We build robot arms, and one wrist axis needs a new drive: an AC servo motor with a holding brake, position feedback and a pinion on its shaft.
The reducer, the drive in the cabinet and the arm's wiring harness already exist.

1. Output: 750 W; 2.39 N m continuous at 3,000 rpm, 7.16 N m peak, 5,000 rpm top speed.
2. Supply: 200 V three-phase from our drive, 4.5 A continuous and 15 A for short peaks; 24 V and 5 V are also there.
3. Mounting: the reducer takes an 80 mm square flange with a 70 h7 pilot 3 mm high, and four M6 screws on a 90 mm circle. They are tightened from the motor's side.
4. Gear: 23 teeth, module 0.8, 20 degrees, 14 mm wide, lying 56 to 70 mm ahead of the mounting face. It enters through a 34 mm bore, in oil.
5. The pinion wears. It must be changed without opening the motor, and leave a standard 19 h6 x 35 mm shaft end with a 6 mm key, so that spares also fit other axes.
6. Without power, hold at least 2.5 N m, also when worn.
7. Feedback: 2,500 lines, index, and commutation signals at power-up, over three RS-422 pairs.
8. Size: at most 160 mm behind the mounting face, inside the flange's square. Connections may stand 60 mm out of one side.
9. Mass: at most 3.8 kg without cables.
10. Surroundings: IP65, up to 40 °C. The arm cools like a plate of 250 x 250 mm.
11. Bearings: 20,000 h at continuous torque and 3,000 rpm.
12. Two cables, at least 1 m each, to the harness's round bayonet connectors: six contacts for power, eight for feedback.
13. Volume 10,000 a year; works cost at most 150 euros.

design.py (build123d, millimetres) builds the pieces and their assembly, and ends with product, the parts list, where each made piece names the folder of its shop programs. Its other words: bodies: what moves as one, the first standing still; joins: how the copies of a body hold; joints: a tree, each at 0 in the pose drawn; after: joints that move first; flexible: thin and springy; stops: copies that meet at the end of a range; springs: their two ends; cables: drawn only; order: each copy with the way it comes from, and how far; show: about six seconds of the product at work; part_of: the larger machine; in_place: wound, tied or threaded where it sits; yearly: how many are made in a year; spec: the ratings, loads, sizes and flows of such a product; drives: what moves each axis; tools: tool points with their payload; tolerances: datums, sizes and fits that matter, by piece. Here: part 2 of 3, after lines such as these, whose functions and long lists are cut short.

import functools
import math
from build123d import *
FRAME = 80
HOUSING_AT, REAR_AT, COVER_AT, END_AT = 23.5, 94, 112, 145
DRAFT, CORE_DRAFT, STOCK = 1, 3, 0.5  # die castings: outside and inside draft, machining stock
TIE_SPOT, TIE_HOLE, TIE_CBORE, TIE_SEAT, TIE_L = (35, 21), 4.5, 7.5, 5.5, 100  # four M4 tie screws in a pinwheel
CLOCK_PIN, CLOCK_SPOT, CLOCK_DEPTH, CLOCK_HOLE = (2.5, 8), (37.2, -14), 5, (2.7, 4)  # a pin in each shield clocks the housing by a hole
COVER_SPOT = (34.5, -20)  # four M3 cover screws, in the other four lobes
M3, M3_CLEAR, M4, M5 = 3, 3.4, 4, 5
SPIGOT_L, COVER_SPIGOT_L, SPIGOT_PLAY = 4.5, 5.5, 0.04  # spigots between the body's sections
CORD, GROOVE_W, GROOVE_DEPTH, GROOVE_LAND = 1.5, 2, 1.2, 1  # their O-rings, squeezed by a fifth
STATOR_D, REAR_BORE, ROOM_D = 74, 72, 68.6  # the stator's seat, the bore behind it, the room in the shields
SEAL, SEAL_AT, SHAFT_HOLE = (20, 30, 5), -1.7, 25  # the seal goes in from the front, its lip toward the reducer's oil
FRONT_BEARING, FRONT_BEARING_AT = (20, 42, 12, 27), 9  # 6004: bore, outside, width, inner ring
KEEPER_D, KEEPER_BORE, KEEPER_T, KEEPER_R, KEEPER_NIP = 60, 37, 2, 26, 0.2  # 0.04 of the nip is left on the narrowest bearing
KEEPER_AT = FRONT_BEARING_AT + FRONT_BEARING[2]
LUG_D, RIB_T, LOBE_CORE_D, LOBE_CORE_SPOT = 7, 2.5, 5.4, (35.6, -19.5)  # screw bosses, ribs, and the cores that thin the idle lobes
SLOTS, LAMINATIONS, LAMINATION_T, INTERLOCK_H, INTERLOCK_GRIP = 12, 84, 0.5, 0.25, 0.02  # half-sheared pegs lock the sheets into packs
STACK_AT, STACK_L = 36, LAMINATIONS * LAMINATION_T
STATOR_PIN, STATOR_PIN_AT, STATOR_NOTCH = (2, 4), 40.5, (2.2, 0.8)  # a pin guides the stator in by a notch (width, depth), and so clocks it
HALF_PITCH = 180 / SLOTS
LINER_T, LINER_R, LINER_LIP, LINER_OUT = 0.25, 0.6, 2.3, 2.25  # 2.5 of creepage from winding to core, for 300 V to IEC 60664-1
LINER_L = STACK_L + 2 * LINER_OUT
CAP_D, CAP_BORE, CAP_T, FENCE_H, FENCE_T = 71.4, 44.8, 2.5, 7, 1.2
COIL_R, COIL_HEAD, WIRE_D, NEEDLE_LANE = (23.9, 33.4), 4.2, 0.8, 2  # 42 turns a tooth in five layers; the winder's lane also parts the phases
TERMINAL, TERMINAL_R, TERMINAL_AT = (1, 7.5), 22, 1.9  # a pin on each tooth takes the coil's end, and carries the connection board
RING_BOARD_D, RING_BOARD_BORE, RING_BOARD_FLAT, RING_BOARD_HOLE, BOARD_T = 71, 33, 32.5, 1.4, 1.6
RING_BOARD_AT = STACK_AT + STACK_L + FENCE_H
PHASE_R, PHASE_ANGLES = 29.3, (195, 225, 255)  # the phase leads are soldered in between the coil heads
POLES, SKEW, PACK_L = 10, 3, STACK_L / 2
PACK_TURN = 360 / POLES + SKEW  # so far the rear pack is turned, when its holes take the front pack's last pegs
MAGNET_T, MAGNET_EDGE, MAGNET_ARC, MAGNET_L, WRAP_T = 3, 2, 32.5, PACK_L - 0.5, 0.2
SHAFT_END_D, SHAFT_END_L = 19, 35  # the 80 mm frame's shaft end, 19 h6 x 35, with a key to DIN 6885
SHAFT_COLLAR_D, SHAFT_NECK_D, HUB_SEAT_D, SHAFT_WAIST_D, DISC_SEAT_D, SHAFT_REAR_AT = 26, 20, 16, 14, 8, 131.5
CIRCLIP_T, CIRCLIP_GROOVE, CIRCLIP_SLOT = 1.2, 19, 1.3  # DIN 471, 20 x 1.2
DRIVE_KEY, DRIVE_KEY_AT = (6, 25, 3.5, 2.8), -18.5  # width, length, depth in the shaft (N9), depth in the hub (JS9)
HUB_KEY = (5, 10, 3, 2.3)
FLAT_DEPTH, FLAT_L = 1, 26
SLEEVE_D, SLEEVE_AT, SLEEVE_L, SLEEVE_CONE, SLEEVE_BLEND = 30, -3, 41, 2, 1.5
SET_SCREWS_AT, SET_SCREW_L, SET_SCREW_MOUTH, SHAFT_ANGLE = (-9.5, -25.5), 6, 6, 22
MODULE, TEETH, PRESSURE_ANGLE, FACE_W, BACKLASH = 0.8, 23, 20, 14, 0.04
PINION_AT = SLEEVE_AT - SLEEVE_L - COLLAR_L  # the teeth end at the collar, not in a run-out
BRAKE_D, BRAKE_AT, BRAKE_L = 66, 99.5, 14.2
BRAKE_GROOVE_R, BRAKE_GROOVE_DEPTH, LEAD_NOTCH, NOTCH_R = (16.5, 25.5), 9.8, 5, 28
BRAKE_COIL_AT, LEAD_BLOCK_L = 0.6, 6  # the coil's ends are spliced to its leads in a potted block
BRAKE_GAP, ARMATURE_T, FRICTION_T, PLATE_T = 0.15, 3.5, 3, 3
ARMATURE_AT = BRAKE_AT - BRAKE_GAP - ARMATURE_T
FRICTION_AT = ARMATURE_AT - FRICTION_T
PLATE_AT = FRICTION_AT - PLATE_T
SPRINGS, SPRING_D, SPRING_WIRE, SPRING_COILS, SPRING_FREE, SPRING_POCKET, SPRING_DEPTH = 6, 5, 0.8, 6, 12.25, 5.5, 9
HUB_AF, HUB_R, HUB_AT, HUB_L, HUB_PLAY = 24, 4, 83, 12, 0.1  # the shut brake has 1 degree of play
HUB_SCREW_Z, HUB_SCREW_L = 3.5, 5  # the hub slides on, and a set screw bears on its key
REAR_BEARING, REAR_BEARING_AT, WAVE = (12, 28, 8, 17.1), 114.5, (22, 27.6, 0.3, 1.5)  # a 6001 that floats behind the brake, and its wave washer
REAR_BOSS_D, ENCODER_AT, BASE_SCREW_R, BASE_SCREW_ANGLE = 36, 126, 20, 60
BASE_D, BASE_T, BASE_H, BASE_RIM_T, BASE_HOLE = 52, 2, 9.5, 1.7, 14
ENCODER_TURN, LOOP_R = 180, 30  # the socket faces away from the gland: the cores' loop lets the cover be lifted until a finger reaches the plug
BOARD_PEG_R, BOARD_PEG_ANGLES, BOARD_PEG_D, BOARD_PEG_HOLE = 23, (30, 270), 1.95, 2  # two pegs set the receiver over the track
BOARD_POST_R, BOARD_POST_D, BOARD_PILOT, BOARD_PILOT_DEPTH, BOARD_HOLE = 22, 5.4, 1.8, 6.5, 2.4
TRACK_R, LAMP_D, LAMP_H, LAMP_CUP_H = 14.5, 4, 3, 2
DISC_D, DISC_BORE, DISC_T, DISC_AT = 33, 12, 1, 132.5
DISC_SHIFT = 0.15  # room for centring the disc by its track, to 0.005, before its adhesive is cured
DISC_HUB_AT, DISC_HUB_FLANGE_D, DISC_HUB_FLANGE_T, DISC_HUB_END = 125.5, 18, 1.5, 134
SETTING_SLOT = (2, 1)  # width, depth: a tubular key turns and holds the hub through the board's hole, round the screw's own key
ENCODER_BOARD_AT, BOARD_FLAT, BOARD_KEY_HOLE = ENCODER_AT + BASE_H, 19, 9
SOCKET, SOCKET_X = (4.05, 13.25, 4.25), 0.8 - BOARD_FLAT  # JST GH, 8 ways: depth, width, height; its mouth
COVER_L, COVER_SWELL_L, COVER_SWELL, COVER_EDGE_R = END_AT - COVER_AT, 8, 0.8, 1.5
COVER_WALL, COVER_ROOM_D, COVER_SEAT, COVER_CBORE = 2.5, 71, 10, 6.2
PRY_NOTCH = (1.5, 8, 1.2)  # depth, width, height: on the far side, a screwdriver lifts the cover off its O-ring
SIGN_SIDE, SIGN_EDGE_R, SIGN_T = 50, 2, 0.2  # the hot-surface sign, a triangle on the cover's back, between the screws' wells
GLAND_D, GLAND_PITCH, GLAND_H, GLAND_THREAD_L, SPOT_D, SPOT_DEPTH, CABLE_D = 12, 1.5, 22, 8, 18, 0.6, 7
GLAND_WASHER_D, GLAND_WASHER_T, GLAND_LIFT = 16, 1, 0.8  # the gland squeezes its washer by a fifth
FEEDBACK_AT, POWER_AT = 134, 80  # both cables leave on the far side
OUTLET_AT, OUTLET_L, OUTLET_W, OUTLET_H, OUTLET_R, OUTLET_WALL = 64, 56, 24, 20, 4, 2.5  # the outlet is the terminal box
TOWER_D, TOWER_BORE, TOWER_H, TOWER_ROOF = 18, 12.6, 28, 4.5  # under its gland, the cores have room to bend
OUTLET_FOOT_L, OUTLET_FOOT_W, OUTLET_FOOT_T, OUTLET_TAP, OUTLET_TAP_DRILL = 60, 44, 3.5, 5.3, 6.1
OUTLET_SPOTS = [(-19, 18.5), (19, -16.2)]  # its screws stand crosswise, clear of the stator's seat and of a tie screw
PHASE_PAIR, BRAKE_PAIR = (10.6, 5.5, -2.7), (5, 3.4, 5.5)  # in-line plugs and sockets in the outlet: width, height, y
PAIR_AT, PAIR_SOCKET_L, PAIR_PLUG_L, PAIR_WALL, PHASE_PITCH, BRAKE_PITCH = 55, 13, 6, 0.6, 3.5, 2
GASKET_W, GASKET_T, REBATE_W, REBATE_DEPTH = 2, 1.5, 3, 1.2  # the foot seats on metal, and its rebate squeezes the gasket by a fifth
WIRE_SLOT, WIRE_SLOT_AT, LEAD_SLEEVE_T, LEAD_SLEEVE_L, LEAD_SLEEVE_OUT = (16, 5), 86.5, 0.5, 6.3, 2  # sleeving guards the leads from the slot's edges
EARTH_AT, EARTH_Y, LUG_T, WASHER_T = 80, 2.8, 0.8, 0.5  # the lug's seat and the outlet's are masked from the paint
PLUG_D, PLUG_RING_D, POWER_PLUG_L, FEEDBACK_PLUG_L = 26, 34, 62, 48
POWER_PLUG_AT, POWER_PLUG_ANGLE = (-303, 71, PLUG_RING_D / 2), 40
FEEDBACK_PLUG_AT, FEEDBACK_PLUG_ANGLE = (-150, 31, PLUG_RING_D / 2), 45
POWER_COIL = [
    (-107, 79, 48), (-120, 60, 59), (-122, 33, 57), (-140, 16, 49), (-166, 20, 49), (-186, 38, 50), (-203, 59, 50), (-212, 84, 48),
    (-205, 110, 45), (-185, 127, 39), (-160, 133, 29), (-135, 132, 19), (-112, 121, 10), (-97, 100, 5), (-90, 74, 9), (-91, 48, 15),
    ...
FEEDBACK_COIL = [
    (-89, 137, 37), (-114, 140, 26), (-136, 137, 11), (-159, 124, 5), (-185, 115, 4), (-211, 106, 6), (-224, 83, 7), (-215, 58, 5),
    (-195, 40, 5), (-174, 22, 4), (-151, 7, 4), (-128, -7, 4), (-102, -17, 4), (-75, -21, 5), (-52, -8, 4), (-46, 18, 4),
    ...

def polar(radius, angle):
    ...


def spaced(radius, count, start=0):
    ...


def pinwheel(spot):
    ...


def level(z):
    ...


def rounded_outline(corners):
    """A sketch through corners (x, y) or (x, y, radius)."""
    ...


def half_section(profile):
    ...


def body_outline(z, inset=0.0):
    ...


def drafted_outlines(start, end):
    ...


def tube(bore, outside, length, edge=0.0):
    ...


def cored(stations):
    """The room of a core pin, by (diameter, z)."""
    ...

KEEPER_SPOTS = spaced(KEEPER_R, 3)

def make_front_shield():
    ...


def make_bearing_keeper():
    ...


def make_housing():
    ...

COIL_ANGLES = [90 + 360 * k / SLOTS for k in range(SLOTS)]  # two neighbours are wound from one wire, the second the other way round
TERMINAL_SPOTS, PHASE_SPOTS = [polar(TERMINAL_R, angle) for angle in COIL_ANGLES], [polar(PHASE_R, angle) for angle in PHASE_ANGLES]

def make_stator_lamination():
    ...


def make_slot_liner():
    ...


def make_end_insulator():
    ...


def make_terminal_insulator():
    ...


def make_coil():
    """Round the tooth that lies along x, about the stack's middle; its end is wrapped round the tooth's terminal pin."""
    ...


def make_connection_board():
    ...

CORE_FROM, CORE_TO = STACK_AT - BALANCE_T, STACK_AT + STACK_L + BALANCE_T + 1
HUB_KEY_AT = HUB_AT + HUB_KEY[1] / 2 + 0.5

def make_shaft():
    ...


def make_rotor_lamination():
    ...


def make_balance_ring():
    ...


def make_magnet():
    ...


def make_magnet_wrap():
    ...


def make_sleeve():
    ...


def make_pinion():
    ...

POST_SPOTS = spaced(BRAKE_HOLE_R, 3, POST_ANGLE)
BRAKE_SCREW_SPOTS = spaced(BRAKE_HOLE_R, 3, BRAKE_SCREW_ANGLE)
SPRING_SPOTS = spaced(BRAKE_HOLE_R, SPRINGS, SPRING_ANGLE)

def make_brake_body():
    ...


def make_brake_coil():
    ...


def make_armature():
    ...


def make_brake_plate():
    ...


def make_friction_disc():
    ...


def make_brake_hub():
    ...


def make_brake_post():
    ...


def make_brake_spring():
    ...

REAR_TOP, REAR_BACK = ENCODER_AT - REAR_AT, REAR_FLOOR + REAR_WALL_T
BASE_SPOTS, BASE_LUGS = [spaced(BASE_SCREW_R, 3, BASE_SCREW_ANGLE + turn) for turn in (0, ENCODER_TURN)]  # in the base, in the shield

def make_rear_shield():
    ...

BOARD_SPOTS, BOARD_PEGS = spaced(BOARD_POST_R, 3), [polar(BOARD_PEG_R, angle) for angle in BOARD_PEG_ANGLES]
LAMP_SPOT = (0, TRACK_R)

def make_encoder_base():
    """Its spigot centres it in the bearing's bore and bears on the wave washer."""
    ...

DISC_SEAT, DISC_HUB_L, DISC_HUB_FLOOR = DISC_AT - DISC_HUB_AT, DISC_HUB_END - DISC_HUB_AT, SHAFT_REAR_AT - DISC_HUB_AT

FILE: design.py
DISC_HUB_SKIN = [(DISC_BORE, 0), (DISC_BORE, DISC_SEAT - DISC_HUB_FLANGE_T), (DISC_HUB_FLANGE_D, DISC_SEAT - DISC_HUB_FLANGE_T), (DISC_HUB_FLANGE_D, DISC_SEAT),
                 (DISC_BORE - 2 * DISC_SHIFT, DISC_SEAT), (DISC_BORE - 2 * DISC_SHIFT, DISC_HUB_L)]
DISC_HUB_BORE = [(DISC_SEAT_D + 0.6, 0), (DISC_SEAT_D, 0.3), (DISC_SEAT_D, DISC_HUB_FLOOR), (TIE_HOLE, DISC_HUB_FLOOR)]


def make_disc_hub():
    with BuildPart() as hub:
        revolve(half_section([*DISC_HUB_SKIN, (TIE_HOLE, DISC_HUB_L), *DISC_HUB_BORE[::-1]]), Axis.Z)
        with BuildSketch(level(DISC_HUB_L)):
            Rectangle(DISC_HUB_FLANGE_D, SETTING_SLOT[0])
        extrude(amount=-SETTING_SLOT[1], mode=Mode.SUBTRACT)
    return hub.part


def make_code_disc():
    return tube(DISC_BORE, DISC_D, DISC_T)


def make_lamp():
    with BuildPart() as lamp:
        Cylinder(LAMP_D / 2, LAMP_H, align=(Align.CENTER, Align.CENTER, Align.MIN))
        fillet(lamp.edges().sort_by(Axis.Z)[-1], 1)
    return lamp.part


LAMP_PADS, LAMP_PAD_HOLE = [(x, 21.5) for x in (-1.27, 1.27)], 0.8


def make_encoder_board():
    with BuildPart() as board:
        with BuildSketch():
            Circle(BASE_D / 2)
            with Locations((-BOARD_FLAT, 0)):
                Rectangle(BASE_D, BASE_D, align=(Align.MAX, Align.CENTER), mode=Mode.SUBTRACT)
            Circle(BOARD_KEY_HOLE / 2, mode=Mode.SUBTRACT)
            with Locations(*BOARD_SPOTS):
                Circle(BOARD_HOLE / 2, mode=Mode.SUBTRACT)
            with Locations(*BOARD_PEGS):
                Circle(BOARD_PEG_HOLE / 2, mode=Mode.SUBTRACT)
            with Locations(*LAMP_PADS):
                Circle(LAMP_PAD_HOLE / 2, mode=Mode.SUBTRACT)
        extrude(amount=BOARD_T)
    return board.part


PLUG_BLOCK = (5.7, 10.7, 2.6)  # the 8-way housing on the feedback cores: depth, width, height
PLUG_OUT, PLUG_GRIP = 2.4, 0.06


def make_feedback_socket():
    """Its mouth is at x = 0 and faces -x."""
    with BuildPart() as socket:
        Box(*SOCKET, align=(Align.MIN, Align.CENTER, Align.MIN))
        with Locations((-PLUG_OUT, 0, SOCKET[2] / 2)):
            Box(*PLUG_BLOCK, align=(Align.MIN, Align.CENTER, Align.CENTER), mode=Mode.SUBTRACT)
    return socket.part


def make_board_plug():
    with BuildPart() as plug:
        with Locations((-PLUG_OUT, 0, SOCKET[2] / 2)):
            Box(PLUG_BLOCK[0], PLUG_BLOCK[1] + PLUG_GRIP, PLUG_BLOCK[2], align=(Align.MIN, Align.CENTER, Align.CENTER))
        chamfer(plug.faces().sort_by(Axis.X)[-1].edges(), 0.3)
    return plug.part


# ---- End cover: its origin is its rim
COVER_BORE = [(REAR_BORE + 0.8, 0), (REAR_BORE, 0.8), (REAR_BORE, COVER_SPIGOT_L + 0.5), (COVER_ROOM_D - 2, COVER_SPIGOT_L + 0.5)]
COVER_FLOOR = COVER_L - COVER_WALL
GLAND_SEAT = FRAME / 2 - SPOT_DEPTH


@functools.cache
def end_cover_casting():
    with BuildPart() as casting:
        loft([body_outline(0, COVER_SWELL), *drafted_outlines(COVER_SWELL_L, COVER_L)], ruled=True)
        fillet(casting.faces().sort_by(Axis.Z)[-1].edges(), COVER_EDGE_R)
        revolve(half_section([(0, 0), (COVER_ROOM_D + 0.4, 0), (COVER_ROOM_D - 1.6, COVER_FLOOR, 1.5), (0, COVER_FLOOR)]), Axis.Z, mode=Mode.SUBTRACT)
        with Locations(*[(x, y, COVER_SEAT) for x, y in pinwheel(COVER_SPOT)]):  # wells for the screws' heads
            Cone(COVER_CBORE / 2, COVER_CBORE / 2 + 0.6, COVER_L - COVER_SEAT, align=(Align.CENTER, Align.CENTER, Align.MIN), mode=Mode.SUBTRACT)
        with BuildSketch():
            with Locations(*pinwheel((COVER_SPOT[0], -COVER_SPOT[1]))):
                Circle(LOBE_CORE_D / 2)
        extrude(amount=COVER_L - 9, taper=1.5, mode=Mode.SUBTRACT)
        with BuildSketch():
            with Locations((COVER_SWELL - FRAME / 2, 0)):
                RectangleRounded(2 * PRY_NOTCH[0], PRY_NOTCH[1], 0.8)
        extrude(amount=PRY_NOTCH[2], taper=CORE_DRAFT, mode=Mode.SUBTRACT)
    return casting.part


def make_end_cover():
    side = Plane((-GLAND_SEAT, 0, FEEDBACK_AT - COVER_AT), x_dir=(0, 1, 0), z_dir=(1, 0, 0))
    with BuildPart() as cover:
        add(end_cover_casting())
        revolve(half_section([(0, 0), *COVER_BORE, (0, COVER_BORE[-1][1])]), Axis.Z, mode=Mode.SUBTRACT)
        with Locations(*pinwheel(COVER_SPOT)):
            Hole(M3_CLEAR / 2, COVER_SEAT)
        with BuildSketch(side):
            Circle(SPOT_D / 2)
        extrude(amount=-2, mode=Mode.SUBTRACT)
        with BuildSketch(side):
            Circle(GLAND_D / 2)
        extrude(amount=10, mode=Mode.SUBTRACT)
    return cover.part


# ---- Cable outlet: z points away from the housing, x rearward
TOWER_SPOT, OUTLET_CEILING = (POWER_AT - OUTLET_AT, 0), OUTLET_H - OUTLET_WALL
OUTLET_ROOM = (OUTLET_L - 2 * OUTLET_WALL, OUTLET_W - 2 * OUTLET_WALL, OUTLET_R - OUTLET_WALL)


def round_room(margin):
    """Length, width and corner radius of an outline round the outlet's room."""
    return OUTLET_ROOM[0] + 2 * margin, OUTLET_ROOM[1] + 2 * margin, OUTLET_ROOM[2] + margin


GASKET_OUTSIDE, GASKET_INSIDE = round_room(REBATE_W - 0.15), round_room(REBATE_W - 0.15 - GASKET_W)


@functools.cache
def cable_outlet_casting():
    with BuildPart() as casting:
        with BuildSketch():
            RectangleRounded(OUTLET_FOOT_L, OUTLET_FOOT_W, OUTLET_R)
        extrude(amount=OUTLET_FOOT_T, taper=CORE_DRAFT)
        with BuildSketch(level(OUTLET_FOOT_T)):
            RectangleRounded(OUTLET_L, OUTLET_W, OUTLET_R)
        extrude(amount=OUTLET_H - OUTLET_FOOT_T, taper=1.5)
        fillet(casting.faces().sort_by(Axis.Z)[-1].edges(), 1)
        fillet(casting.faces().filter_by(Plane.XY).sort_by(Axis.Z)[1].inner_wires()[0].edges(), 0.6)
        with Locations(TOWER_SPOT):
            add(cored([(TOWER_D + 0.6, OUTLET_H), (TOWER_D, TOWER_H)]))
        with BuildSketch():
            RectangleRounded(*OUTLET_ROOM)
        extrude(amount=OUTLET_CEILING, taper=2, mode=Mode.SUBTRACT)
        fillet(casting.edges().filter_by_position(Axis.Z, OUTLET_CEILING - 0.01, OUTLET_CEILING + 0.01), 0.8)
        with Locations(TOWER_SPOT):
            add(cored([(TOWER_BORE + 0.6, OUTLET_CEILING), (TOWER_BORE, TOWER_H - TOWER_ROOF)]), mode=Mode.SUBTRACT)
        with BuildSketch():
            RectangleRounded(*round_room(REBATE_W))
        extrude(amount=REBATE_DEPTH, taper=CORE_DRAFT, mode=Mode.SUBTRACT)
    return casting.part


def make_cable_outlet():
    with BuildPart() as outlet:
        add(cable_outlet_casting())
        with Locations(*OUTLET_SPOTS):
            Hole(M3_CLEAR / 2, OUTLET_FOOT_T)
        with Locations((*TOWER_SPOT, TOWER_H)):
            Hole(GLAND_D / 2, TOWER_ROOF)
    return outlet.part


def make_outlet_gasket():
    with BuildPart() as gasket:
        with BuildSketch():
            RectangleRounded(*GASKET_OUTSIDE)
            RectangleRounded(*GASKET_INSIDE, mode=Mode.SUBTRACT)
        extrude(amount=GASKET_T)
    return gasket.part


# ---- Bought parts
def shank(d, length, top=0.0):
    return [(d, top), (d, 0.12 * d - length), (0.76 * d, -length), (0, -length)]


def hex_socket(across, z):
    with BuildSketch(level(z)) as socket:
        RegularPolygon(across / 2, 6, major_radius=False)
    return socket.sketch


def make_cap_screw(d, length):
    head, key = {M3: (5.5, 2.5), M4: (7, 3)}[d]
    with BuildPart() as screw:
        revolve(half_section([(0, d), (0.9 * head, d), (head, 0.9 * d), (head, 0), *shank(d, length)]), Axis.Z)
        extrude(hex_socket(key, d), -0.55 * d, mode=Mode.SUBTRACT)
    return screw.part


def make_pan_screw(d, length):
    head, high = {M3: (5.6, 2.4), 2.2: (4.2, 1.8)}[d]
    point = shank(d, length) if d == M3 else [(d, 0), (d, 0.8 * d - length), (0.4, -length), (0, -length)]
    with BuildPart() as screw:
        revolve(half_section([(0, high), (0.6 * head, high), (head, 0.45 * high), (head, 0), *point]), Axis.Z)
        with BuildSketch(level(high)):
            for angle in (0, 90):
                Rectangle(0.5 * head, 0.2 * d, angle)
        extrude(amount=-0.6 * high, mode=Mode.SUBTRACT)
    return screw.part


def make_countersunk_screw():
    with BuildPart() as screw:
        revolve(half_section([(0, 0), (6.72, 0), *shank(M3, 16, -1.86)]), Axis.Z)
        extrude(hex_socket(2, 0), -1.3, mode=Mode.SUBTRACT)
    return screw.part


def make_set_screw(d, length):
    with BuildPart() as screw:
        revolve(half_section([(0, 0), *shank(d, length)]), Axis.Z)
        extrude(hex_socket(d / 2, 0), -2.3, mode=Mode.SUBTRACT)
    return screw.part


def make_inner_ring(bearing):
    return tube(bearing[0], bearing[3], bearing[2], 0.5)


def make_outer_ring(bearing):
    return tube(bearing[3] + 0.6, bearing[1], bearing[2], 0.5)


def make_shaft_seal():
    """Its open side lies at z = 0; the lip is drawn 0.2 into the shaft that it presses on."""
    shaft, outside, width = SEAL
    ring = [(outside - 2.6, width - 1.4), (outside - 2.6, 0), (outside - 0.5, 0), (outside, 0.4), (outside, width - 0.6), (outside - 0.8, width)]
    lip = [(shaft + 1.8, width), (shaft + 1.8, width - 1.2), (shaft - 0.4, 1.7), (shaft + 1.4, 0.5), (shaft + 3.4, 0.5), (shaft + 4, 1.6), (shaft + 3.2, 2.7),
           (shaft + 3.8, width - 1.4)]
    with BuildPart() as seal:
        revolve(half_section(ring + lip), Axis.Z)
    return seal.part


def make_circlip():
    inner, lug, back, gap = CIRCLIP_GROOVE / 2, 4, 2.6, 3.6
    with BuildPart() as ring:
        with BuildSketch():
            with Locations((0, 0.2 * back)):
                Circle(inner + 0.8 * back)
            Rectangle(gap + 2 * lug, inner + lug, align=(Align.CENTER, Align.MAX))
            Circle(inner + lug, mode=Mode.INTERSECT)
            Circle(inner, mode=Mode.SUBTRACT)
            Rectangle(gap, inner + 2 * lug, align=(Align.CENTER, Align.MAX), mode=Mode.SUBTRACT)
            with Locations(polar(inner + lug / 2, -70), polar(inner + lug / 2, -110)):
                Circle(1, mode=Mode.SUBTRACT)
        extrude(amount=CIRCLIP_T)
    return ring.part


def make_wave_washer():
    bore, outside, sheet, high = WAVE
    wave = (high - sheet) / 2
    rims = [Edge.make_spline([(*polar(d / 2, a), wave + polar(wave, 3 * a)[0]) for a in range(0, 360, 10)], periodic=True) for d in (bore, outside)]
    with BuildPart() as washer:
        extrude(Face.make_surface_from_curves(*rims), amount=sheet, dir=(0, 0, 1))
    return washer.part


def make_key(sizes):
    with BuildPart() as key:
        with BuildSketch():
            SlotOverall(sizes[1], sizes[0])
        extrude(amount=sizes[0])
        chamfer(key.edges().filter_by(Plane.XY), 0.3)
    return key.part


def make_o_ring(bore):
    with BuildPart() as ring:
        Torus((bore - 2.5 + CORD) / 2, CORD / 2)
    return ring.part


def make_gland():
    with BuildPart() as gland:
        revolve(half_section([(CABLE_D, -GLAND_THREAD_L), (GLAND_D, -GLAND_THREAD_L), (GLAND_D, 5.5), (16.7, 5.5), (16.7, 16), (15.5, 19.5), (GLAND_D, GLAND_H),
                              (CABLE_D, GLAND_H)]), Axis.Z)
        with BuildSketch():
            RegularPolygon(7.5, 6, major_radius=False)
            Circle(CABLE_D / 2, mode=Mode.SUBTRACT)
        extrude(amount=3.5)
    return gland.part


def make_gland_washer():
    return tube(GLAND_D, GLAND_WASHER_D, GLAND_WASHER_T)


def make_lead_sleeve():
    """Round sleeving, as it lies flattened in the slot."""
    with BuildPart() as sleeve:
        with BuildSketch():
            SlotOverall(*WIRE_SLOT, 90)
            offset(amount=-LEAD_SLEEVE_T, mode=Mode.SUBTRACT)
        extrude(amount=-LEAD_SLEEVE_L)
    return sleeve.part


def make_spring_pin(d, length):
    with BuildPart() as pin:
        revolve(half_section([(0.6 * d, 0), (d - 0.3, 0), (d, 0.35), (d, length - 0.35), (d - 0.3, length), (0.6 * d, length)]), Axis.Z)
        Box(d, 0.3, length, align=(Align.MIN, Align.CENTER, Align.MIN), mode=Mode.SUBTRACT)
    return pin.part


def make_terminal_pin():
    d, length = TERMINAL
    with BuildPart() as pin:
        revolve(half_section([(0, 0), (0.4 * d, 0), (d, 0.5), (d, length - 0.5), (0.4 * d, length), (0, length)]), Axis.Z)
    return pin.part


def keyed(pair, inset):
    """The section of an in-line plug that lies along x; one corner is cut off as its key."""
    with BuildSketch() as section:
        Rectangle(pair[0] - 2 * inset, pair[1] - 2 * inset)
        chamfer(section.vertices().group_by(Axis.Y)[0].sort_by(Axis.X)[0], pair[1] / 4)
    return Plane.YZ * section.sketch


def make_lead_socket(pair):
    """Its mouth is at x = 0 and faces -x."""
    with BuildPart() as socket:
        extrude(keyed(pair, 0), PAIR_SOCKET_L, dir=(1, 0, 0))
        extrude(keyed(pair, PAIR_WALL), PAIR_PLUG_L, dir=(1, 0, 0), mode=Mode.SUBTRACT)
    return socket.part


def make_lead_plug(pair):
    with BuildPart() as plug:
        extrude(keyed(pair, PAIR_WALL - PLUG_GRIP / 2), PAIR_PLUG_L, dir=(1, 0, 0))
        chamfer(plug.faces().sort_by(Axis.X)[-1].edges(), 0.3)
        extrude(keyed(pair, 0.2), PAIR_PLUG_L, dir=(-1, 0, 0))
    return plug.part


LUG_BARREL = (5, 10)


def make_earth_lug():
    """The eye lies about z, the barrel along x."""
    with BuildPart() as lug:
        with BuildSketch():
            Circle(2.8)
            Rectangle(LUG_BARREL[0] + 1, 2.4, align=(Align.MIN, Align.CENTER))
            Circle(1.6, mode=Mode.SUBTRACT)
        extrude(amount=LUG_T)
        with BuildSketch(Plane((LUG_BARREL[0], 0, 1.7), z_dir=(1, 0, 0))):
            Circle(1.7)
            Circle(0.9, mode=Mode.SUBTRACT)
        extrude(amount=LUG_BARREL[1] - LUG_BARREL[0])
    return lug.part


def make_earth_washer():
    return tube(3.2, 7, WASHER_T)


def make_warning_sign():
    with BuildPart() as sign:
        extrude(rounded_outline([(*polar(SIGN_SIDE / math.sqrt(3), angle), SIGN_EDGE_R) for angle in (30, 150, 270)]), SIGN_T)
    return sign.part


def make_power_plug():
    """A free bayonet receptacle with six pins; z runs from its mouth to the cable."""
    with BuildPart() as plug:
        revolve(half_section([(0, 18), (PLUG_D - 4, 18), (PLUG_D - 4, 0), (PLUG_D, 0), (PLUG_D + 1, 0.6), (PLUG_D + 1, 3), (PLUG_D, 3.6), (PLUG_D, 18),
                              (PLUG_RING_D - 1, 18), (PLUG_RING_D, 18.5), (PLUG_RING_D, 21), (PLUG_RING_D - 1, 21.5),
                              (PLUG_D + 1, 21.5), (PLUG_D + 1, 42), (16, 52), (14, POWER_PLUG_L), (CABLE_D, POWER_PLUG_L), (CABLE_D, 45), (0, 45)]), Axis.Z)
        with Locations(*[Rot(0, 0, 30 + 120 * k) * Pos(PLUG_D / 2, 0, 7) * Rot(0, 90, 0) for k in range(3)]):  # bayonet studs
            Cylinder(1.2, 2.6)
        with BuildSketch(level(18)):
            with PolarLocations(6, 6):
                Circle(0.8)
            with Locations((0, PLUG_D / 2 - 2)):  # key
                Rectangle(2.4, 2.4)
        extrude(amount=-11)
    return plug.part


def make_feedback_plug():
    """A bayonet plug with eight sockets, a ribbed coupling ring and a cable clamp."""
    with BuildPart() as plug:
        revolve(half_section([(0, 2), (PLUG_D - 4.5, 2), (PLUG_D - 4.5, 14), (PLUG_D + 1.5, 14), (PLUG_D + 1.5, 0), (PLUG_RING_D - 3, 0), (PLUG_RING_D - 2, 1),
                              (PLUG_RING_D - 2, 20), (PLUG_D, 21), (PLUG_D, 32), (17, 37),
                              (17, FEEDBACK_PLUG_L), (CABLE_D, FEEDBACK_PLUG_L), (CABLE_D, 34), (0, 34)]), Axis.Z)
        with BuildSketch(level(4)):
            with PolarLocations(PLUG_RING_D / 2 - 1.2, 12):
                Circle(1.2)
        extrude(amount=15)
        with Locations(*[(x, 0, FEEDBACK_PLUG_L - 5) for x in (-9, 9)]):  # the clamp's ears
            Box(8, 9, 8)
        with Locations(*[(x, y, 2) for x, y in spaced(6.5, 8)]):
            Hole(0.9, 8)
    return plug.part


def make_cable_tie():
    with BuildPart() as tie:
        with BuildSketch():
            Circle(CABLE_D / 2 + 1.3)
            with Locations((CABLE_D / 2 + 2, 0)):
                RectangleRounded(3.6, 5, 0.8)
            Circle(CABLE_D / 2 - 0.2, mode=Mode.SUBTRACT)
        extrude(amount=2.4, both=True)
    return tie.part


# ---- Places: the motor lies on its side, its axis along y
AXIS = Location((0, 0, FRAME / 2), (-90, 0, 0))
FLIP = Rot(180, 0, 0)


def at(z, spot=(0, 0), turn=0):
    return AXIS * Pos(*spot, z) * Rot(0, 0, turn)


def on_rotor(z, turn=0):
    return at(z, turn=SHAFT_ANGLE + turn)


def on_encoder(z, spot=(0, 0)):
    return at(z, turn=ENCODER_TURN) * Pos(*spot)


def on_side(z, height=0.0, y=0.0):
    """On the far flat of the body, with z outward and x rearward."""
    return AXIS * Plane((-FRAME / 2 - height, y, z), x_dir=(0, 0, 1), z_dir=(-1, 0, 0)).location


def key_place(sizes, d, z):
    return on_rotor(z) * Plane((0, d / 2 - sizes[2], 0), x_dir=(0, 0, 1), z_dir=(0, 1, 0)).location


def lying(point, angle):
    return Plane(point, x_dir=(*polar(1, angle + 90), 0), z_dir=(*polar(1, angle), 0)).location


def place(x, y, z):
    """A point of the motor's own frame, in the product's."""
    return [x, z, FRAME / 2 - y]


def heading(points, k):
    return list(((Vector(points[k + 1]) - Vector(points[k])).normalized() + (Vector(points[k]) - Vector(points[k - 1])).normalized()).normalized())


def pack_turn(z):
    return PACK_TURN if z >= STACK_AT + PACK_L else 0


def pair_height(pair):
    return OUTLET_CEILING - pair[1] / 2


STACK = [STACK_AT + k * LAMINATION_T for k in range(LAMINATIONS)]
MAGNET_ROWS = (STACK_AT, STACK_AT + STACK_L - MAGNET_L)  # each row lies against its balance ring
MAGNET_PLACES = [(z, pack_turn(z) + 360 * k / POLES) for z in MAGNET_ROWS for k in range(POLES)]
RING_SEAT = GROOVE_LAND + GROOVE_W / 2
POWER_GLAND, FEEDBACK_GLAND = GLANDS = (POWER_AT, TOWER_H + GLAND_LIFT), (FEEDBACK_AT, GLAND_LIFT - SPOT_DEPTH)  # station, height over the flat
SOCKET_PLACE = on_encoder(ENCODER_BOARD_AT + BOARD_T, (SOCKET_X, 0))
PHASE_PLACE, BRAKE_PLACE = [on_side(PAIR_AT, pair_height(pair), pair[2]) for pair in (PHASE_PAIR, BRAKE_PAIR)]
TIES = (4, 9)  # the points of the power cable's coil that carry a tie

if __name__ == "__main__":
    stator_lamination, rotor_lamination, liner, coil, magnet = make_stator_lamination(), make_rotor_lamination(), make_slot_liner(), make_coil(), make_magnet()
    terminal, balance_ring, post, spring = make_terminal_pin(), make_balance_ring(), make_brake_post(), make_brake_spring()
    gland, gland_washer, tie, clock_pin = make_gland(), make_gland_washer(), make_cable_tie(), make_spring_pin(*CLOCK_PIN)
    tie_screw, cover_screw, pan_screw, board_screw = make_cap_screw(M4, TIE_L), make_cap_screw(M3, 16), make_pan_screw(M3, 8), make_pan_screw(2.2, 6.5)
    plate_screw, set_screw, housing_ring = make_countersunk_screw(), make_set_screw(M5, SET_SCREW_L), make_o_ring(STATOR_D)
    assembly = Compound(children=[
        at(0) * make_front_shield(),  # Front shield-1
        at(HOUSING_AT) * make_housing(),  # Housing-1
        at(REAR_AT) * make_rear_shield(),  # Rear shield-1
        at(COVER_AT) * make_end_cover(),  # End cover-1
        at(END_AT) * make_warning_sign(),  # Warning sign-1
        *[at(TIE_SEAT, spot) * FLIP * tie_screw for spot in pinwheel(TIE_SPOT)],  # Tie screw, thread lock
        *[at(z, CLOCK_SPOT) * clock_pin for z in (HOUSING_AT - CLOCK_DEPTH, REAR_AT + CLOCK_DEPTH - CLOCK_PIN[1])],  # Clocking pin
        *[at(COVER_AT + COVER_SEAT, spot) * cover_screw for spot in pinwheel(COVER_SPOT)],  # Cover screw, thread lock
        *[at(z) * housing_ring for z in (HOUSING_AT + RING_SEAT, REAR_AT - RING_SEAT)],  # Housing O-ring
        at(COVER_AT + RING_SEAT) * make_o_ring(REAR_BORE),  # Cover O-ring-1
        at(SEAL_AT) * make_shaft_seal(),  # Shaft seal-1
        at(FRONT_BEARING_AT) * make_outer_ring(FRONT_BEARING),  # Front bearing outer ring-1
        on_rotor(FRONT_BEARING_AT) * make_inner_ring(FRONT_BEARING),  # Front bearing inner ring-1
        on_rotor(FRONT_BEARING_AT - CIRCLIP_T) * make_circlip(),  # Circlip-1
        at(KEEPER_AT) * make_bearing_keeper(),  # Bearing keeper-1
        *[at(KEEPER_AT + KEEPER_T, spot) * pan_screw for spot in KEEPER_SPOTS],  # Keeper screw, thread lock
        *[at(z) * stator_lamination for z in STACK],  # Stator lamination
        on_side(STATOR_PIN_AT, (STATOR_D - FRAME) / 2 - STATOR_NOTCH[1] + 0.1) * make_spring_pin(*STATOR_PIN),  # Stator pin-1
        *[at(STACK_AT - LINER_OUT, turn=angle + HALF_PITCH) * liner for angle in COIL_ANGLES],  # Slot liner
        at(STACK_AT) * FLIP * make_end_insulator(),  # End insulator-1
        at(STACK_AT + STACK_L) * make_terminal_insulator(),  # Terminal insulator-1
        *[at(STACK_AT + STACK_L + TERMINAL_AT, spot) * terminal for spot in TERMINAL_SPOTS],  # Terminal pin
        *[at(STACK_AT + STACK_L / 2, turn=angle) * coil for angle in COIL_ANGLES],  # Stator coil
        at(RING_BOARD_AT) * make_connection_board(),  # Connection board-1
        on_rotor(0) * make_shaft(),  # Shaft-1
        *[on_rotor(z, pack_turn(z)) * balance_ring for z in (CORE_FROM, STACK_AT + STACK_L)],  # Balance ring
        *[on_rotor(z, pack_turn(z)) * rotor_lamination for z in STACK],  # Rotor lamination
        *[on_rotor(z, turn) * magnet for z, turn in MAGNET_PLACES],  # Rotor magnet
        on_rotor(STACK_AT) * make_magnet_wrap(),  # Magnet wrap-1
        key_place(DRIVE_KEY, SHAFT_END_D, DRIVE_KEY_AT) * make_key(DRIVE_KEY),  # Drive key-1
        on_rotor(SLEEVE_AT) * make_sleeve(),  # Sleeve-1
        on_rotor(PINION_AT) * make_pinion(),  # Pinion-1
        *[on_rotor(z) * Pos(SHAFT_END_D / 2 - FLAT_DEPTH + SET_SCREW_L, 0, 0) * Rot(0, 90, 0) * set_screw for z in SET_SCREWS_AT],  # Set screw, thread lock
        key_place(HUB_KEY, HUB_SEAT_D, HUB_KEY_AT) * make_key(HUB_KEY),  # Hub key-1
        on_rotor(HUB_AT) * make_brake_hub(),  # Brake hub-1
        key_place(HUB_KEY, HUB_SEAT_D, HUB_AT + HUB_SCREW_Z) * Pos(0, 0, HUB_KEY[0] + HUB_SCREW_L) * make_set_screw(M4, HUB_SCREW_L),  # Hub set screw, thread lock-1
        on_rotor(FRICTION_AT) * make_friction_disc(),  # Friction disc-1
        at(BRAKE_AT) * make_brake_body(),  # Brake body-1
        at(BRAKE_AT + BRAKE_COIL_AT) * make_brake_coil(),  # Brake coil-1
        *[at(BRAKE_AT - BRAKE_GAP, spot) * spring for spot in SPRING_SPOTS],  # Brake spring
        at(ARMATURE_AT) * make_armature(),  # Brake armature-1
        *[at(FRICTION_AT, spot) * post for spot in POST_SPOTS],  # Brake post
        at(PLATE_AT) * make_brake_plate(),  # Brake plate-1
        *[at(PLATE_AT + 0.04, spot) * FLIP * plate_screw for spot in POST_SPOTS],  # Plate screw, thread lock
        *[at(REAR_AT + REAR_BACK, spot) * pan_screw for spot in BRAKE_SCREW_SPOTS],  # Brake screw, thread lock
        at(REAR_BEARING_AT) * make_outer_ring(REAR_BEARING),  # Rear bearing outer ring-1
        on_rotor(REAR_BEARING_AT) * make_inner_ring(REAR_BEARING),  # Rear bearing inner ring-1
        at(REAR_BEARING_AT + REAR_BEARING[2]) * make_wave_washer(),  # Wave washer-1
        on_encoder(ENCODER_AT) * make_encoder_base(),  # Encoder base-1
        *[on_encoder(ENCODER_AT + BASE_T, spot) * pan_screw for spot in BASE_SPOTS],  # Base screw, thread lock
        on_encoder(ENCODER_AT + BASE_T, LAMP_SPOT) * make_lamp(),  # Encoder lamp-1
        on_rotor(DISC_HUB_AT) * make_disc_hub(),  # Disc hub-1
        on_rotor(DISC_AT) * make_code_disc(),  # Encoder disc-1
        on_rotor(DISC_HUB_END) * make_cap_screw(M4, 8),  # Hub screw, thread lock-1
        on_encoder(ENCODER_BOARD_AT) * make_encoder_board(),  # Encoder board-1
        *[on_encoder(ENCODER_BOARD_AT + BOARD_T, spot) * board_screw for spot in BOARD_SPOTS],  # Board screw
        SOCKET_PLACE * make_feedback_socket(),  # Board socket-1
        SOCKET_PLACE * make_board_plug(),  # Board plug-1
        on_side(OUTLET_AT) * make_outlet_gasket(),  # Outlet gasket-1
        on_side(OUTLET_AT) * make_cable_outlet(),  # Cable outlet-1
        *[on_side(OUTLET_AT + along, OUTLET_FOOT_T, y) * pan_screw for along, y in OUTLET_SPOTS],  # Outlet screw, thread lock
        PHASE_PLACE * make_lead_socket(PHASE_PAIR),  # Phase socket-1
        PHASE_PLACE * make_lead_plug(PHASE_PAIR),  # Phase plug-1
        BRAKE_PLACE * make_lead_socket(BRAKE_PAIR),  # Brake socket-1
        BRAKE_PLACE * make_lead_plug(BRAKE_PAIR),  # Brake plug-1
        on_side(WIRE_SLOT_AT, LEAD_SLEEVE_OUT) * make_lead_sleeve(),  # Lead sleeve-1
        on_side(EARTH_AT, 0, EARTH_Y) * Rot(0, 0, 180) * make_earth_lug(),  # Earth lug-1
        on_side(EARTH_AT, LUG_T, EARTH_Y) * make_earth_washer(),  # Earth washer-1
        on_side(EARTH_AT, LUG_T + WASHER_T, EARTH_Y) * make_pan_screw(M3, 5),  # Earth screw-1
        *[on_side(z, height - GLAND_LIFT) * gland_washer for z, height in GLANDS],  # Gland washer
        *[on_side(z, height) * gland for z, height in GLANDS],  # Cable gland
        lying(POWER_PLUG_AT, POWER_PLUG_ANGLE) * make_power_plug(),  # Power plug-1
        lying(FEEDBACK_PLUG_AT, FEEDBACK_PLUG_ANGLE) * make_feedback_plug(),  # Feedback plug-1
        *[Plane(POWER_COIL[k], z_dir=heading(POWER_COIL, k)).location * tie for k in TIES],  # Cable tie
    ])


# ---- Product
def copies(name, count, first=1):
    return [f"{name}-{k}" for k in range(first, first + count)]


def made(name, material, finish, **more):
    return {name: {"folder": name.lower().replace(" ", "_"), "material": material, "finish": finish, **more}}


def put(names, way, travel):
    return {"put": [names] if isinstance(names, str) else names, "from": way, "travel": travel}

def placed(band, *faces):
    """Plane faces, by (radius, z), that are held to plus or minus band."""
    return [{"at": [r, 0, z], "place": band} for r, z in faces]


def keyway(band, sizes, y, z):
    """Both walls of a keyway that opens toward y, each held to plus or minus band."""
    return [{"at": [side * sizes[0] / 2, y, z], "place": band} for side in (-1, 1)]


def cable(d, finish, *points):
    return {"d": d, "finish": finish, "through": [["frame", list(point), list(way)] for point, way in points]}


def core(d, finish, start, points, end):
    """A single core through points of the motor's own frame; it leaves the first along start, and enters the last along end."""
    path = [place(*point) for point in points]
    first, last = [(x, z, -y) for x, y, z in (start, end)]
    return cable(d, finish, *zip(path, [first, *[heading(path, k) for k in range(1, len(path) - 1)], last]))


def flying_lead(finish, station, height, coil, plug, angle, plug_length):
    out, into = (-1, 0, 0), (*polar(-1, angle), 0)
    gland = [(place(-FRAME / 2 - height - x, 0, station), out) for x in (-GLAND_THREAD_L, GLAND_H)]
    tail = Vector(plug) - Vector(into) * plug_length
    path = [gland[-1][0], *coil, tuple(tail)]
    return cable(CABLE_D, finish, *gland, *[(path[k], heading(path, k)) for k in range(1, len(path) - 1)], (tail, into), (tail + Vector(into) * 12, into))


def in_outlet(height, y, z):
    return -FRAME / 2 - height, y, z


def slack(pair, slot_y, lane_y, way_y):
    """A lead's points from the housing's slot, forward along the outlet's floor and back into its plug."""
    top, back, z = pair_height(pair), PAIR_AT - PAIR_PLUG_L, WIRE_SLOT_AT + 1
    return [in_outlet(LEAD_SLEEVE_OUT - LEAD_SLEEVE_L, slot_y, z), in_outlet(LEAD_SLEEVE_OUT, slot_y, z), in_outlet(6, lane_y, z - 5),
            in_outlet(3, lane_y, back + 12), in_outlet(3, lane_y, back - 1), in_outlet(top / 2 + 1.5, (lane_y + way_y) / 2, back - 7), in_outlet(top, way_y, back)]


def phase_lead(finish, k):
    """From its hole it lies on the board, the farthest outermost."""
    z, slot_y = RING_BOARD_AT + BOARD_T, -1.6 * (k + 1)
    bow = [(*polar(PHASE_R + 0.8 + 1.5 * k, angle), z + 1.4) for angle in range(PHASE_ANGLES[k] - 8, 185, -19)]
    points = [(*PHASE_SPOTS[k], z - 0.5), *bow, *slack(PHASE_PAIR, slot_y, slot_y - 1, PHASE_PAIR[2] + PHASE_PITCH * (1 - k))]
    return core(1.4, finish, REARWARD, points, REARWARD)


def brake_lead(finish, side):
    x, block = -NOTCH_R - LEAD_NOTCH / 2, BRAKE_AT + BRAKE_GROOVE_DEPTH - LEAD_BLOCK_L
    notches = [(x, 0.6 * side, z) for z in (block, ARMATURE_AT, PLATE_AT + 0.5)]
    return core(1, finish, FORWARD, [*notches, *slack(BRAKE_PAIR, 3 + 0.6 * side, 6.8 + 0.6 * side, BRAKE_PAIR[2] + BRAKE_PITCH * side / 2)], REARWARD)


def power_core(d, finish, pair, offset):
    y = pair[2] + offset
    return core(d, finish, INWARD, [(POWER_MOUTH, y / 2.5, POWER_AT - 1), in_outlet(pair_height(pair), y, PAIR_AT + PAIR_SOCKET_L)], FORWARD)


def earth_core(finish):
    mouth = EARTH_AT - LUG_BARREL[1]
    bow = [in_outlet(height, EARTH_Y, mouth + along) for height, along in ((12, 8), (9.5, -2), (5.5, -8), (1.7, -3), (1.7, 1))]
    return core(1.4, finish, INWARD, [(POWER_MOUTH, 0, POWER_AT + 1.5), *bow], REARWARD)


def feedback_core(way):
    """From the gland half way round the encoder, to its plug."""
    z, plug_z = FEEDBACK_AT + 0.75 * way, ENCODER_BOARD_AT + BOARD_T + SOCKET[2] / 2
    loop = [(*polar(LOOP_R, angle), z) for angle in (165, 120, 75)] + [(*polar(LOOP_R - 0.75 * way, 25), plug_z)]
    return core(0.7, "grey plastic", INWARD, [(FEEDBACK_MOUTH, 0, z), *loop, (PLUG_OUT - SOCKET_X, 1.25 * way, plug_z)], (-1, 0, 0))


def lamp_core(x, y):
    lamp = (-x, 0.3 - TRACK_R - LAMP_D / 2, ENCODER_AT + BASE_T + LAMP_CUP_H + 0.4)
    return core(0.5, "red plastic", (0, -1, 0), [lamp, (-x, -y, ENCODER_BOARD_AT + 0.5)], REARWARD)


def crossover(angle):
    """The wire that runs on from the first coil of a pair to the second."""
    ends = [(*polar(COIL_R[1] - 1.5, angle + HALF_PITCH + side * 4), STACK_AT + STACK_L + CAP_T) for side in (-1, 1)]
    way = (*polar(1, angle + HALF_PITCH + 90), 0)
    return core(WIRE_D, "copper", way, ends, way)


FORWARD, REARWARD, INWARD = (0, 0, -1), (0, 0, 1), (1, 0, 0)  # in the motor's own frame
POWER_MOUTH, FEEDBACK_MOUTH = [GLAND_THREAD_L - FRAME / 2 - height for _, height in GLANDS]
PHASE_COLOURS, BRAKE_COLOURS = ("red plastic", "white plastic", "black plastic"), ("yellow plastic", "blue plastic")
FRONT, REAR, SIDE = [0, -1, 0], [0, 1, 0], [-1, 0, 0]
STATOR_STACK, ROTOR_STACK = copies("Stator lamination", LAMINATIONS), copies("Rotor lamination", LAMINATIONS)
MAGNETS, COILS, LINERS = copies("Rotor magnet", 2 * POLES), copies("Stator coil", SLOTS), copies("Slot liner", SLOTS)
BRAKE_SPRINGS, TERMINALS = copies("Brake spring", SPRINGS), copies("Terminal pin", SLOTS)
PACKS = ROTOR_STACK[:LAMINATIONS // 2], ROTOR_STACK[LAMINATIONS // 2:]
RATED, PEAK, RPM, AMPS = 2.39, 7.16, 5000, 4.5


def radial(angle):
    x, y = polar(1, SHAFT_ANGLE + angle)
    return [x, 0, -y]


def stacked(sheets):
    """The die presses each sheet on the one before, and gives out a pack."""
    return [{"put": sheets[:1]}, *[put(name, REAR, 5) for name in sheets[1:]]]


product = {
    "name": "AC servo motor, 750 W, with holding brake, optical encoder and pinion",
    "yearly": 10000,
    "part_of": "robot, which has the drive, the fuses and the reducer that the pinion enters",
    "pieces": {
        **made("Front shield", "aluminium A380", "aluminium"),  # bright all over
        **made("Housing", "aluminium 6063-T6", "black paint"),
        **made("Rear shield", "aluminium A380", "black paint"),
        **made("End cover", "aluminium A380", "black paint"),
        **made("Cable outlet", "aluminium A380", "black paint"),
        **made("Outlet gasket", "rubber FKM", "black rubber"),
        **made("Bearing keeper", "structural steel S355", "zinc steel"),
        **made("Stator lamination", "electrical steel M400-50A", "grey steel"),
        **made("Slot liner", "PET", "white plastic", flexible=True),  # a class F polyester laminate
        **made("End insulator", "PBT-GF30 V0", "black plastic"),
        **made("Terminal insulator", "PBT-GF30 V0", "black plastic"),
        **made("Connection board", "FR4", "green"),
        **made("Shaft", "alloy steel 42CrMo4", "bright steel"),
        **made("Rotor lamination", "electrical steel M400-50A", "grey steel"),
        **made("Balance ring", "stainless steel 304", "stainless steel"),
        **made("Sleeve", "alloy steel 42CrMo4", "bright steel"),
        **made("Pinion", "case-hardening steel 16MnCr5", "blackened steel"),
        **made("Brake body", "sintered steel", "grey steel"),  # soft magnetic iron powder
        **made("Brake armature", "steel DC01", "bright steel"),
        **made("Brake plate", "steel DC01", "bright steel"),
        **made("Brake post", "free-cutting steel 11SMnPb30", "bright steel"),
        **made("Brake spring", "spring steel", "bright steel"),
        **made("Brake hub", "sintered steel", "grey steel"),
        **made("Friction disc", "bakelite", "brown plastic"),  # a moulded phenolic brake lining, friction 0.35 to 0.5 from -20 to 200 C
        **made("Encoder base", "PPS-GF40", "black plastic"),
        **made("Disc hub", "aluminium 6061-T6", "aluminium"),
        **made("Encoder board", "FR4", "green"),
        "Stator coil": {"bought": "enamelled copper winding wire 0.8 mm, grade 2, class F, 42 turns, 0.17 ohm", "material": "copper", "finish": "copper", "grams": 22},
        "Terminal pin": {"bought": "terminal pin 1 x 7.5 with a barbed foot, tinned brass", "material": "brass C260", "finish": "tin", "grams": 0.05},
        "Brake coil": {"bought": "self-bonding enamelled copper wire 0.25 mm, 900 turns, 41.7 ohm, brake coil 24 V 13.8 W for 2.9 N m, with two leads",
                       "material": "copper", "finish": "copper", "grams": 52},
        "Rotor magnet": {"bought": "arc magnet NdFeB N45SH, 11.4 x 3 x 20.5, nickel plated", "material": "neodymium", "finish": "nickel", "grams": 4.5},
        "Magnet wrap": {"bought": "glass fibre banding tape 0.2 mm, epoxy impregnated", "material": "glass fibre", "finish": "#c9b27a plastic", "grams": 2.3},
        # Both bearings are sealed, and of clearance C3: the journals' fit takes 0.002 to 0.016 of it.
        "Front bearing outer ring": {"bought": "BEARING 6004"},
        "Front bearing inner ring": {"bought": "BEARING 6004"},
        "Rear bearing outer ring": {"bought": "BEARING 6001"},
        "Rear bearing inner ring": {"bought": "BEARING 6001"},
        "Shaft seal": {"bought": "rotary shaft seal 20 x 30 x 5, type A, fkm", "material": "rubber FKM", "finish": "black rubber", "grams": 4},
        "Circlip": {"bought": "shaft circlip DIN 471 20 x 1.2, groove 19 x 1.3", "material": "spring steel", "finish": "blackened spring steel", "grams": 1.3,
                    "flexible": True},
        "Wave washer": {"bought": "wave spring washer for bearing 6001, 27.6 x 22 x 0.3, 2.6 high when free, 45 N at 1.5", "material": "spring steel",
                        "finish": "bright steel", "grams": 0.51, "flexible": True},
        "Stator pin": {"bought": "slotted spring pin ISO 8752 2 x 4, heavy duty", "material": "spring steel", "finish": "blackened spring steel", "grams": 0.06},
        "Clocking pin": {"bought": "slotted spring pin ISO 8752 2.5 x 8, heavy duty", "material": "spring steel", "finish": "blackened spring steel", "grams": 0.2},
        "Lead sleeve": {"bought": "silicone sleeving 11 x 0.5, 6.3 long, 4 kV, 200 C", "material": "silicone", "finish": "white rubber", "grams": 0.2},
        "Drive key": {"bought": "parallel key DIN6885 A 6 x 6 x 25, steel C45", "material": "steel C45", "finish": "bright steel", "grams": 6.7},
        "Hub key": {"bought": "parallel key DIN6885 A 5 x 5 x 10, steel C45", "material": "steel C45", "finish": "bright steel", "grams": 1.7},
        "Housing O-ring": {"bought": "ORING 71.5x1.5", "material": "rubber FKM"},
        "Cover O-ring": {"bought": "ORING 69.5x1.5", "material": "rubber FKM"},
        "Tie screw, thread lock": {"bought": "ISO4762 M4x100", "finish": "blackened steel"},
        "Cover screw, thread lock": {"bought": "ISO4762 M3x16", "finish": "blackened steel"},
        "Hub screw, thread lock": {"bought": "ISO4762 M4x8"},
        "Set screw, thread lock": {"bought": "ISO4026 M5x6", "finish": "blackened steel"},
        "Hub set screw, thread lock": {"bought": "ISO4026 M4x5", "finish": "blackened steel"},
        "Plate screw, thread lock": {"bought": "ISO10642 M3x16"},
        **{f"{name} screw, thread lock": {"bought": "ISO7045 M3x8"} for name in ("Keeper", "Brake", "Base", "Outlet")},
        "Earth washer": {"bought": "DIN137 M3"},
        "Earth screw": {"bought": "ISO7045 M3x5"},
        "Warning sign": {"bought": "self-adhesive warning label, hot surface, ISO 7010 W017, side 50, polyester, for 150 C", "material": "PET",
                         "finish": "yellow plastic", "grams": 0.3},
        "Board screw": {"bought": "TAPPING 2.2x6.5"},
        "Earth lug": {"bought": "crimp ring lug M3, bare, for 0.75 mm2", "material": "copper", "finish": "tin", "grams": 0.5},
        "Encoder disc": {"bought": "glass code disc 33 x 12 x 1 for an optical encoder, 2500 lines, index, 10-pole commutation", "material": "glass",
                         "finish": "clear", "grams": 1.9},
        "Encoder lamp": {"bought": "infrared LED 850 nm with collimating lens, 4 x 3, 20 mA", "material": "PC", "finish": "clear", "grams": 0.1},
        "Board socket": {"bought": "JST GH socket SM08B-GHS-TB, 8 ways, 1 A", "material": "PA6", "finish": "white plastic", "grams": 0.3},
        "Board plug": {"bought": "JST GH plug GHR-08V-S, 8 ways, keyed, 1 A", "material": "PBT", "finish": "white plastic", "grams": 0.1},
        "Phase socket": {"bought": "in-line socket, 3 ways, keyed, 3.5 pitch, 500 V 15 A", "material": "PA6", "finish": "yellow plastic", "grams": 1.2},
        "Phase plug": {"bought": "in-line plug, 3 ways, keyed, 3.5 pitch, 500 V 15 A", "material": "PA6", "finish": "yellow plastic", "grams": 0.9},
        "Brake socket": {"bought": "in-line socket, 2 ways, keyed, 2 pitch, 100 V 2 A", "material": "PA6", "finish": "red plastic", "grams": 0.3},
        "Brake plug": {"bought": "in-line plug, 2 ways, keyed, 2 pitch, 100 V 2 A", "material": "PA6", "finish": "red plastic", "grams": 0.2},
        "Gland washer": {"bought": "sealing washer for cable gland M12, FKM, 12 x 16 x 1", "material": "rubber FKM", "finish": "black rubber", "grams": 0.1},
        "Cable gland": {"bought": "GLAND M12", "finish": "black plastic"},
        "Power plug": {"bought": "circular bayonet cable plug, keyed, 6 pins, 400 V 16 A", "material": "PA6", "finish": "black plastic", "grams": 32},
        "Feedback plug": {"bought": "circular bayonet cable plug, keyed, 8 sockets, shielded, 50 V 5 A", "material": "PA6", "finish": "black plastic", "grams": 30},
        "Cable tie": {"bought": "cable tie, nylon, 4.8 wide", "material": "PA6", "finish": "white plastic", "grams": 0.3, "flexible": True},
    },
    "bodies": {
        "frame": ["Front shield-1"],
        "rotor": ["Shaft-1", *ROTOR_STACK, *MAGNETS, "Magnet wrap-1", *copies("Balance ring", 2), "Front bearing inner ring-1", "Rear bearing inner ring-1",
                  "Circlip-1", "Drive key-1", "Sleeve-1", "Pinion-1", *copies("Set screw, thread lock", 2),
                  "Hub key-1", "Brake hub-1", "Hub set screw, thread lock-1", "Disc hub-1", "Encoder disc-1", "Hub screw, thread lock-1",
                  "Friction disc-1"],  # the open brake lets the disc float along its hub
        "armature": ["Brake armature-1"],
    },
    "joins": [
        *[[a, b, "press"] for pack in (STATOR_STACK, *PACKS) for a, b in zip(pack, pack[1:])],  # pegs in pits
        *[[name, "Housing-1", "press"] for name in STATOR_STACK],  # shrunk in
        *[[name, "Shaft-1", "press"] for name in (*ROTOR_STACK, *copies("Balance ring", 2), "Front bearing inner ring-1", "Rear bearing inner ring-1")],
        *[[name, other, "glue"] for k, name in enumerate(MAGNETS) for other in (f"Balance ring-{k // POLES + 1}", "Magnet wrap-1")],
        *[[pin, "Terminal insulator-1", "press"] for pin in TERMINALS],
        *[[pin, other, "solder"] for pin, coil in zip(TERMINALS, COILS) for other in (coil, "Connection board-1")],
        ["Circlip-1", "Shaft-1", "snap"],
        ["Pinion-1", "Sleeve-1", "press"],
        ["Shaft seal-1", "Front shield-1", "press"],
        ["Stator pin-1", "Housing-1", "press"],
        ["Clocking pin-1", "Front shield-1", "press"],
        ["Clocking pin-2", "Rear shield-1", "press"],
        ["Lead sleeve-1", "Housing-1", "glue"],  # with silicone, which also ties the phase leads down
        *[[f"{pair} socket-1", "Cable outlet-1", "glue"] for pair in ("Phase", "Brake")],
        *[[f"{pair} plug-1", f"{pair} socket-1", "press"] for pair in ("Phase", "Brake")],
        ["Brake coil-1", "Brake body-1", "glue"],
        ["Encoder disc-1", "Disc hub-1", "glue"],
        ["Encoder lamp-1", "Encoder base-1", "glue"],
        ["Warning sign-1", "End cover-1", "glue"],
        ["Board socket-1", "Encoder board-1", "solder"],
        ["Board plug-1", "Board socket-1", "press"],  # it also latches
    ],
    "joints": [
        {"name": "output", "type": "hinge", "on": "frame", "moves": "rotor", "at": place(0, 0, FRONT_BEARING_AT), "axis": REAR, "after": {"brake": BRAKE_GAP}},
        {"name": "brake", "type": "slide", "on": "frame", "moves": "armature", "at": place(0, 0, ARMATURE_AT), "axis": REAR, "range": [0, BRAKE_GAP]},
    ],
    "stops": [
        {"joint": "brake", "at": 0, "between": ["Brake armature-1", "Friction disc-1"]},
        {"joint": "brake", "at": BRAKE_GAP, "between": ["Brake armature-1", "Brake body-1"]},
    ],
    "springs": [{"copy": name, "from": ["armature", place(*spot, BRAKE_AT - BRAKE_GAP)], "to": ["frame", place(*spot, BRAKE_AT + SPRING_DEPTH)]}
                for name, spot in zip(BRAKE_SPRINGS, SPRING_SPOTS)],
    "drives": [{"joint": "output", "by": ["Stator coil-1", "Rotor magnet-1"], "rated": RATED, "peak": PEAK, "speed": RPM * 6, "brake": True}],
    "tools": [{"on": "Pinion-1", "at": place(0, 0, PINION_AT - FACE_W / 2), "payload_kg": 0}],  # it carries torque and the tooth force, and no weight
    # The drive stands in the robot's cabinet, with its fuses, its guard against overload, its stop circuit and the brake's switch and varistor.
    # 200 V three-phase, 4.5 A rated, 15 A peak: power plug, black cable, three cores of 0.75 mm2, phase socket and plug, leads, connection board,
    #   coils in a star. With 0.68 ohm a phase the varnished winding rises 90 K at the rating, on a plate of 250 x 250; class F allows 105.
    # Earth: power plug, black cable, lug on the housing.
    # 24 V, 0.58 A: power plug, black cable, two cores, brake socket and plug, leads, brake coil; without it the springs close the brake.
    # 5 V, 0.15 A: feedback plug, olive cable, encoder board and its lamp; three RS-422 pairs run back to the drive's encoder input.
    # Winding and brake have leads of their own, with slack in the outlet; the other cores are the cables', drawn on from the glands.
    "cables": [
        flying_lead("black rubber", *POWER_GLAND, POWER_COIL, POWER_PLUG_AT, POWER_PLUG_ANGLE, POWER_PLUG_L),
        flying_lead("#55544a rubber", *FEEDBACK_GLAND, FEEDBACK_COIL, FEEDBACK_PLUG_AT, FEEDBACK_PLUG_ANGLE, FEEDBACK_PLUG_L),
        *[phase_lead(finish, k) for k, finish in enumerate(PHASE_COLOURS)],
        *[power_core(1.4, finish, PHASE_PAIR, PHASE_PITCH * (1 - k)) for k, finish in enumerate(PHASE_COLOURS)],
        *[brake_lead(finish, side) for side, finish in zip((-1, 1), BRAKE_COLOURS)],
        *[power_core(1, finish, BRAKE_PAIR, BRAKE_PITCH * side / 2) for side, finish in zip((-1, 1), BRAKE_COLOURS)],
        *[crossover(angle) for angle in COIL_ANGLES[::2]],
        earth_core("green plastic"),
        *[feedback_core(k - 3.5) for k in range(8)],
        *[lamp_core(x, y) for x, y in LAMP_PADS],
    ],
    "order": [
        {"group": "terminal ring", "steps": [{"put": ["Terminal insulator-1"]}, put(TERMINALS, REAR, 10)]},
        {"group": "stator", "steps": [
            *stacked(STATOR_STACK),
            put(LINERS, REAR, LINER_L + 5),
            put("End insulator-1", FRONT, 15),
            put("@terminal ring", REAR, 15),
            {"put": COILS, "in_place": "wound"},
            put("Connection board-1", REAR, 10),  # with its three leads; then the stator is varnished under vacuum
        ]},
        {"group": "wound housing", "steps": [
            {"put": ["Housing-1"]},
            put("Stator pin-1", SIDE, 10),
            put("@stator", FRONT, 70),  # along the pin, into the heated housing
            put("Lead sleeve-1", SIDE, 12),  # the phase leads are led through it, and get their plug
        ]},
        {"group": "front pack", "steps": stacked(PACKS[0])},
        {"group": "rear pack", "steps": stacked(PACKS[1])},
        {"group": "rotor", "steps": [
            {"put": ["Shaft-1"]},
            *[put(name, REAR, 100) for name in ("Balance ring-1", "@front pack", "@rear pack", "Balance ring-2")],
            *[put(name, radial(turn), 10) for name, (_, turn) in zip(MAGNETS, MAGNET_PLACES)],
            {"put": ["Magnet wrap-1"], "in_place": "wound"},
            put("Hub key-1", radial(90), 10),
            put("Brake hub-1", REAR, 55),
            put("Hub set screw, thread lock-1", radial(90), 10),
            put("Bearing keeper-1", FRONT, 65),
            put(["Front bearing inner ring-1", "Front bearing outer ring-1"], FRONT, 60),
            put("Circlip-1", FRONT, 50),
        ]},
        {"group": "brake", "steps": [
            {"put": ["Brake body-1"]},
            put("Brake coil-1", FRONT, 15),
            put(BRAKE_SPRINGS, FRONT, 15),
            put(copies("Brake post", 3), FRONT, 10),
            put("Brake armature-1", FRONT, 10),
            put("Friction disc-1", FRONT, 10),
            put("Brake plate-1", FRONT, 10),
            put(copies("Plate screw, thread lock", 3), FRONT, 20),
        ]},
        {"group": "rear end", "steps": [
            {"put": ["Rear shield-1"]},
            put("@brake", FRONT, 30),
            put(copies("Brake screw, thread lock", 3), REAR, 20),
            put("Clocking pin-2", FRONT, 15),
            put("Housing O-ring-2", FRONT, 10),
            put("Cover O-ring-1", REAR, 20),  # all O-rings are greased
        ]},
        {"group": "encoder circuit", "steps": [{"put": ["Encoder board-1"]}, put("Board socket-1", REAR, 5)]},
        {"group": "adapter", "steps": [{"put": ["Sleeve-1"]}, put("Pinion-1", FRONT, 25)]},
        {"group": "feedback lead", "steps": [{"put": ["End cover-1"]}, put("Gland washer-2", SIDE, 10), put("Cable gland-2", SIDE, 12)]},
        {"group": "power lead", "steps": [
            {"put": ["Cable outlet-1"]},
            put("Gland washer-1", SIDE, 10),
            put("Cable gland-1", SIDE, 12),
            put(["Phase socket-1", "Brake socket-1"], [1, 0, 0], 25),
            {"put": ["Phase plug-1", "Brake plug-1"], "path": [[0, -PAIR_PLUG_L - 1, 0], [25, 0, 0]]},  # when the outlet is held over its seat
        ]},
